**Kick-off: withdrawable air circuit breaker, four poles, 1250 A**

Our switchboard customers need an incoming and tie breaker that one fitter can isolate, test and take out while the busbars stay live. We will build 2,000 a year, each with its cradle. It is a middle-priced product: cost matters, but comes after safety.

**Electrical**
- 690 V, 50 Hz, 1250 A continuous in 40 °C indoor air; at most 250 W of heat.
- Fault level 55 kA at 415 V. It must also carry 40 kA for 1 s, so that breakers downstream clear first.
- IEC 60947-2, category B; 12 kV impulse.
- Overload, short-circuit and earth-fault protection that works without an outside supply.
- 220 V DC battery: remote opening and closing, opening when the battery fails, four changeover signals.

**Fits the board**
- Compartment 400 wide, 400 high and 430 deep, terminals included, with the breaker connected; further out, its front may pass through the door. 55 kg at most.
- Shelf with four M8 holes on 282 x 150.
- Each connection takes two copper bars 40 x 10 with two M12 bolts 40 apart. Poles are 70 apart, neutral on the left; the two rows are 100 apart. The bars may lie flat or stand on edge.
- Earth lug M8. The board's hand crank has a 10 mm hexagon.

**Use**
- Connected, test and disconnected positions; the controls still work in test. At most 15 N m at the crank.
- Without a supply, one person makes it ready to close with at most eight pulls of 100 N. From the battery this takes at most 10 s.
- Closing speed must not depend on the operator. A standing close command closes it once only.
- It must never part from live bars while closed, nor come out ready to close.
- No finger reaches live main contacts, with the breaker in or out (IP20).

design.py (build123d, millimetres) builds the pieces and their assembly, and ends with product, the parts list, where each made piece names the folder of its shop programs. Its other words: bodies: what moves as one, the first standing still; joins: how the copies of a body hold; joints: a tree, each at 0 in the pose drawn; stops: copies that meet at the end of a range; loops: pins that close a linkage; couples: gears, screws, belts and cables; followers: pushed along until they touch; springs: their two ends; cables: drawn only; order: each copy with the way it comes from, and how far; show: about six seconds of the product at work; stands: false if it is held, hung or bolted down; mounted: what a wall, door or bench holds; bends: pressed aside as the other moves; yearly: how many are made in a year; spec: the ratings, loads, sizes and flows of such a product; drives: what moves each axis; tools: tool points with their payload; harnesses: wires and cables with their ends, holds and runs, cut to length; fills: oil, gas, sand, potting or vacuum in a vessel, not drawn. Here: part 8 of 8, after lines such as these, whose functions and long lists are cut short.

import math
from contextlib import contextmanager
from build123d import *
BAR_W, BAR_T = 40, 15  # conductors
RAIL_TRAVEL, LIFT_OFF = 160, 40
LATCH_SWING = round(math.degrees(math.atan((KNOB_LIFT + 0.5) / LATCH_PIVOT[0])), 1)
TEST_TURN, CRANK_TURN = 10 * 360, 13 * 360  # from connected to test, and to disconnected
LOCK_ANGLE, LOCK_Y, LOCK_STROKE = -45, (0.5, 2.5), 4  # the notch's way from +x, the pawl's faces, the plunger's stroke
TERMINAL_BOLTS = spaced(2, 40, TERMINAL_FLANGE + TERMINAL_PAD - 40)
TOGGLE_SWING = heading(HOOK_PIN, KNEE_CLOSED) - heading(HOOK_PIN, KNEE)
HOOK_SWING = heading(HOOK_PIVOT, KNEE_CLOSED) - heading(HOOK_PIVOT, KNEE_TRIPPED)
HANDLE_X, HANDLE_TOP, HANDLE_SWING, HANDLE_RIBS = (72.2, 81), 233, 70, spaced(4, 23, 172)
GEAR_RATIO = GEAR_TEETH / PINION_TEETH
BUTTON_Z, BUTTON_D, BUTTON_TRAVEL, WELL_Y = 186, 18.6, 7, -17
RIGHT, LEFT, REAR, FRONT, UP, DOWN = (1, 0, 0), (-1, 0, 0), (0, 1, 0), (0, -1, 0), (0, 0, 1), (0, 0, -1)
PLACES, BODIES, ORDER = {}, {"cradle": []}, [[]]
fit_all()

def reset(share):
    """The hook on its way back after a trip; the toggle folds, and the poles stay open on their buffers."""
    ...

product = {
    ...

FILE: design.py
    "order": ORDER[0],
    "show": [
        {"move": {"close button": BUTTON_TRAVEL}, "seconds": 0.3},
        {"move": {"motor": -3 * GEAR_RATIO, "hook": 0, "toggle": 0.6}, "seconds": 0.05},
        {"move": {"close button": 0}, "seconds": 0.1},
        {"move": {"motor": -7.5 * GEAR_RATIO, "hook": 0, "toggle": TOGGLE_SWING}, "seconds": 0.2},
        {"move": {"motor": -45 * GEAR_RATIO}, "seconds": 0.1},
        {"move": {"motor": -360 * GEAR_RATIO}, "seconds": 1.2, "steady": True},
        {"move": {"handle": HANDLE_SWING}, "seconds": 0.5},
        {"move": {"handle": 0}, "seconds": 0.3},
        {"move": {"open button": BUTTON_TRAVEL}, "seconds": 0.3},
        {"move": {"hook": -HOOK_SWING, "toggle": TOGGLE_SWING}, "seconds": 0.2},
        *[{"move": reset(k / 4), "seconds": 0.05, "steady": True} for k in (3, 2, 1, 0)],
        {"move": {"open button": 0}, "seconds": 0.2},
        *[step for start, end, seconds in ((0, TEST_TURN, 1), (TEST_TURN, CRANK_TURN, 0.3)) for step in (
            {"move": {"lock plunger": LOCK_STROKE}, "seconds": 0.1}, {"move": {"crank": start + 180}, "seconds": 0.1, "steady": True},
            {"move": {"lock plunger": 0}, "seconds": 0.05}, {"move": {"crank": end}, "seconds": seconds, "steady": True})],
        {"move": {"left latch": -LATCH_SWING, "right latch": -LATCH_SWING}, "seconds": 0.2},
        {"move": {"rails": RAIL_TRAVEL}, "seconds": 1.2},
    ],
    "stands": False,
    "mounted": ["Left side plate-1", "Right side plate-1", "Front angle-1"],  # four M8 through floor and side plates' feet; the angle only bears
    # It breaks 66 kA at 415 V and 50 kA at 690 V; the loss is worked out from 45 microohms a pole
    "spec": {"volts": 690, "amps": 1250, "hz": 50, "ka": 66, "bil_kv": 12, "watts_lost": 210, "cooling": "AN", "ip": "IP20",
             "grams": 47000,
             "mates": [[f"Rear terminal-{n}", "bar end 40", tuple(place.position + (0, sum(TERMINAL_BOLTS) / 2, BAR_T / 2)), UP]
                       for n, place in enumerate(PLACES["Rear terminal"], 1)] + [["Earth stud-1", "stud M8"]],
             "swap": {"pull": FRONT, "grip": "Right rail-1", "release": "right latch", "live": False, "tools": True}},
}
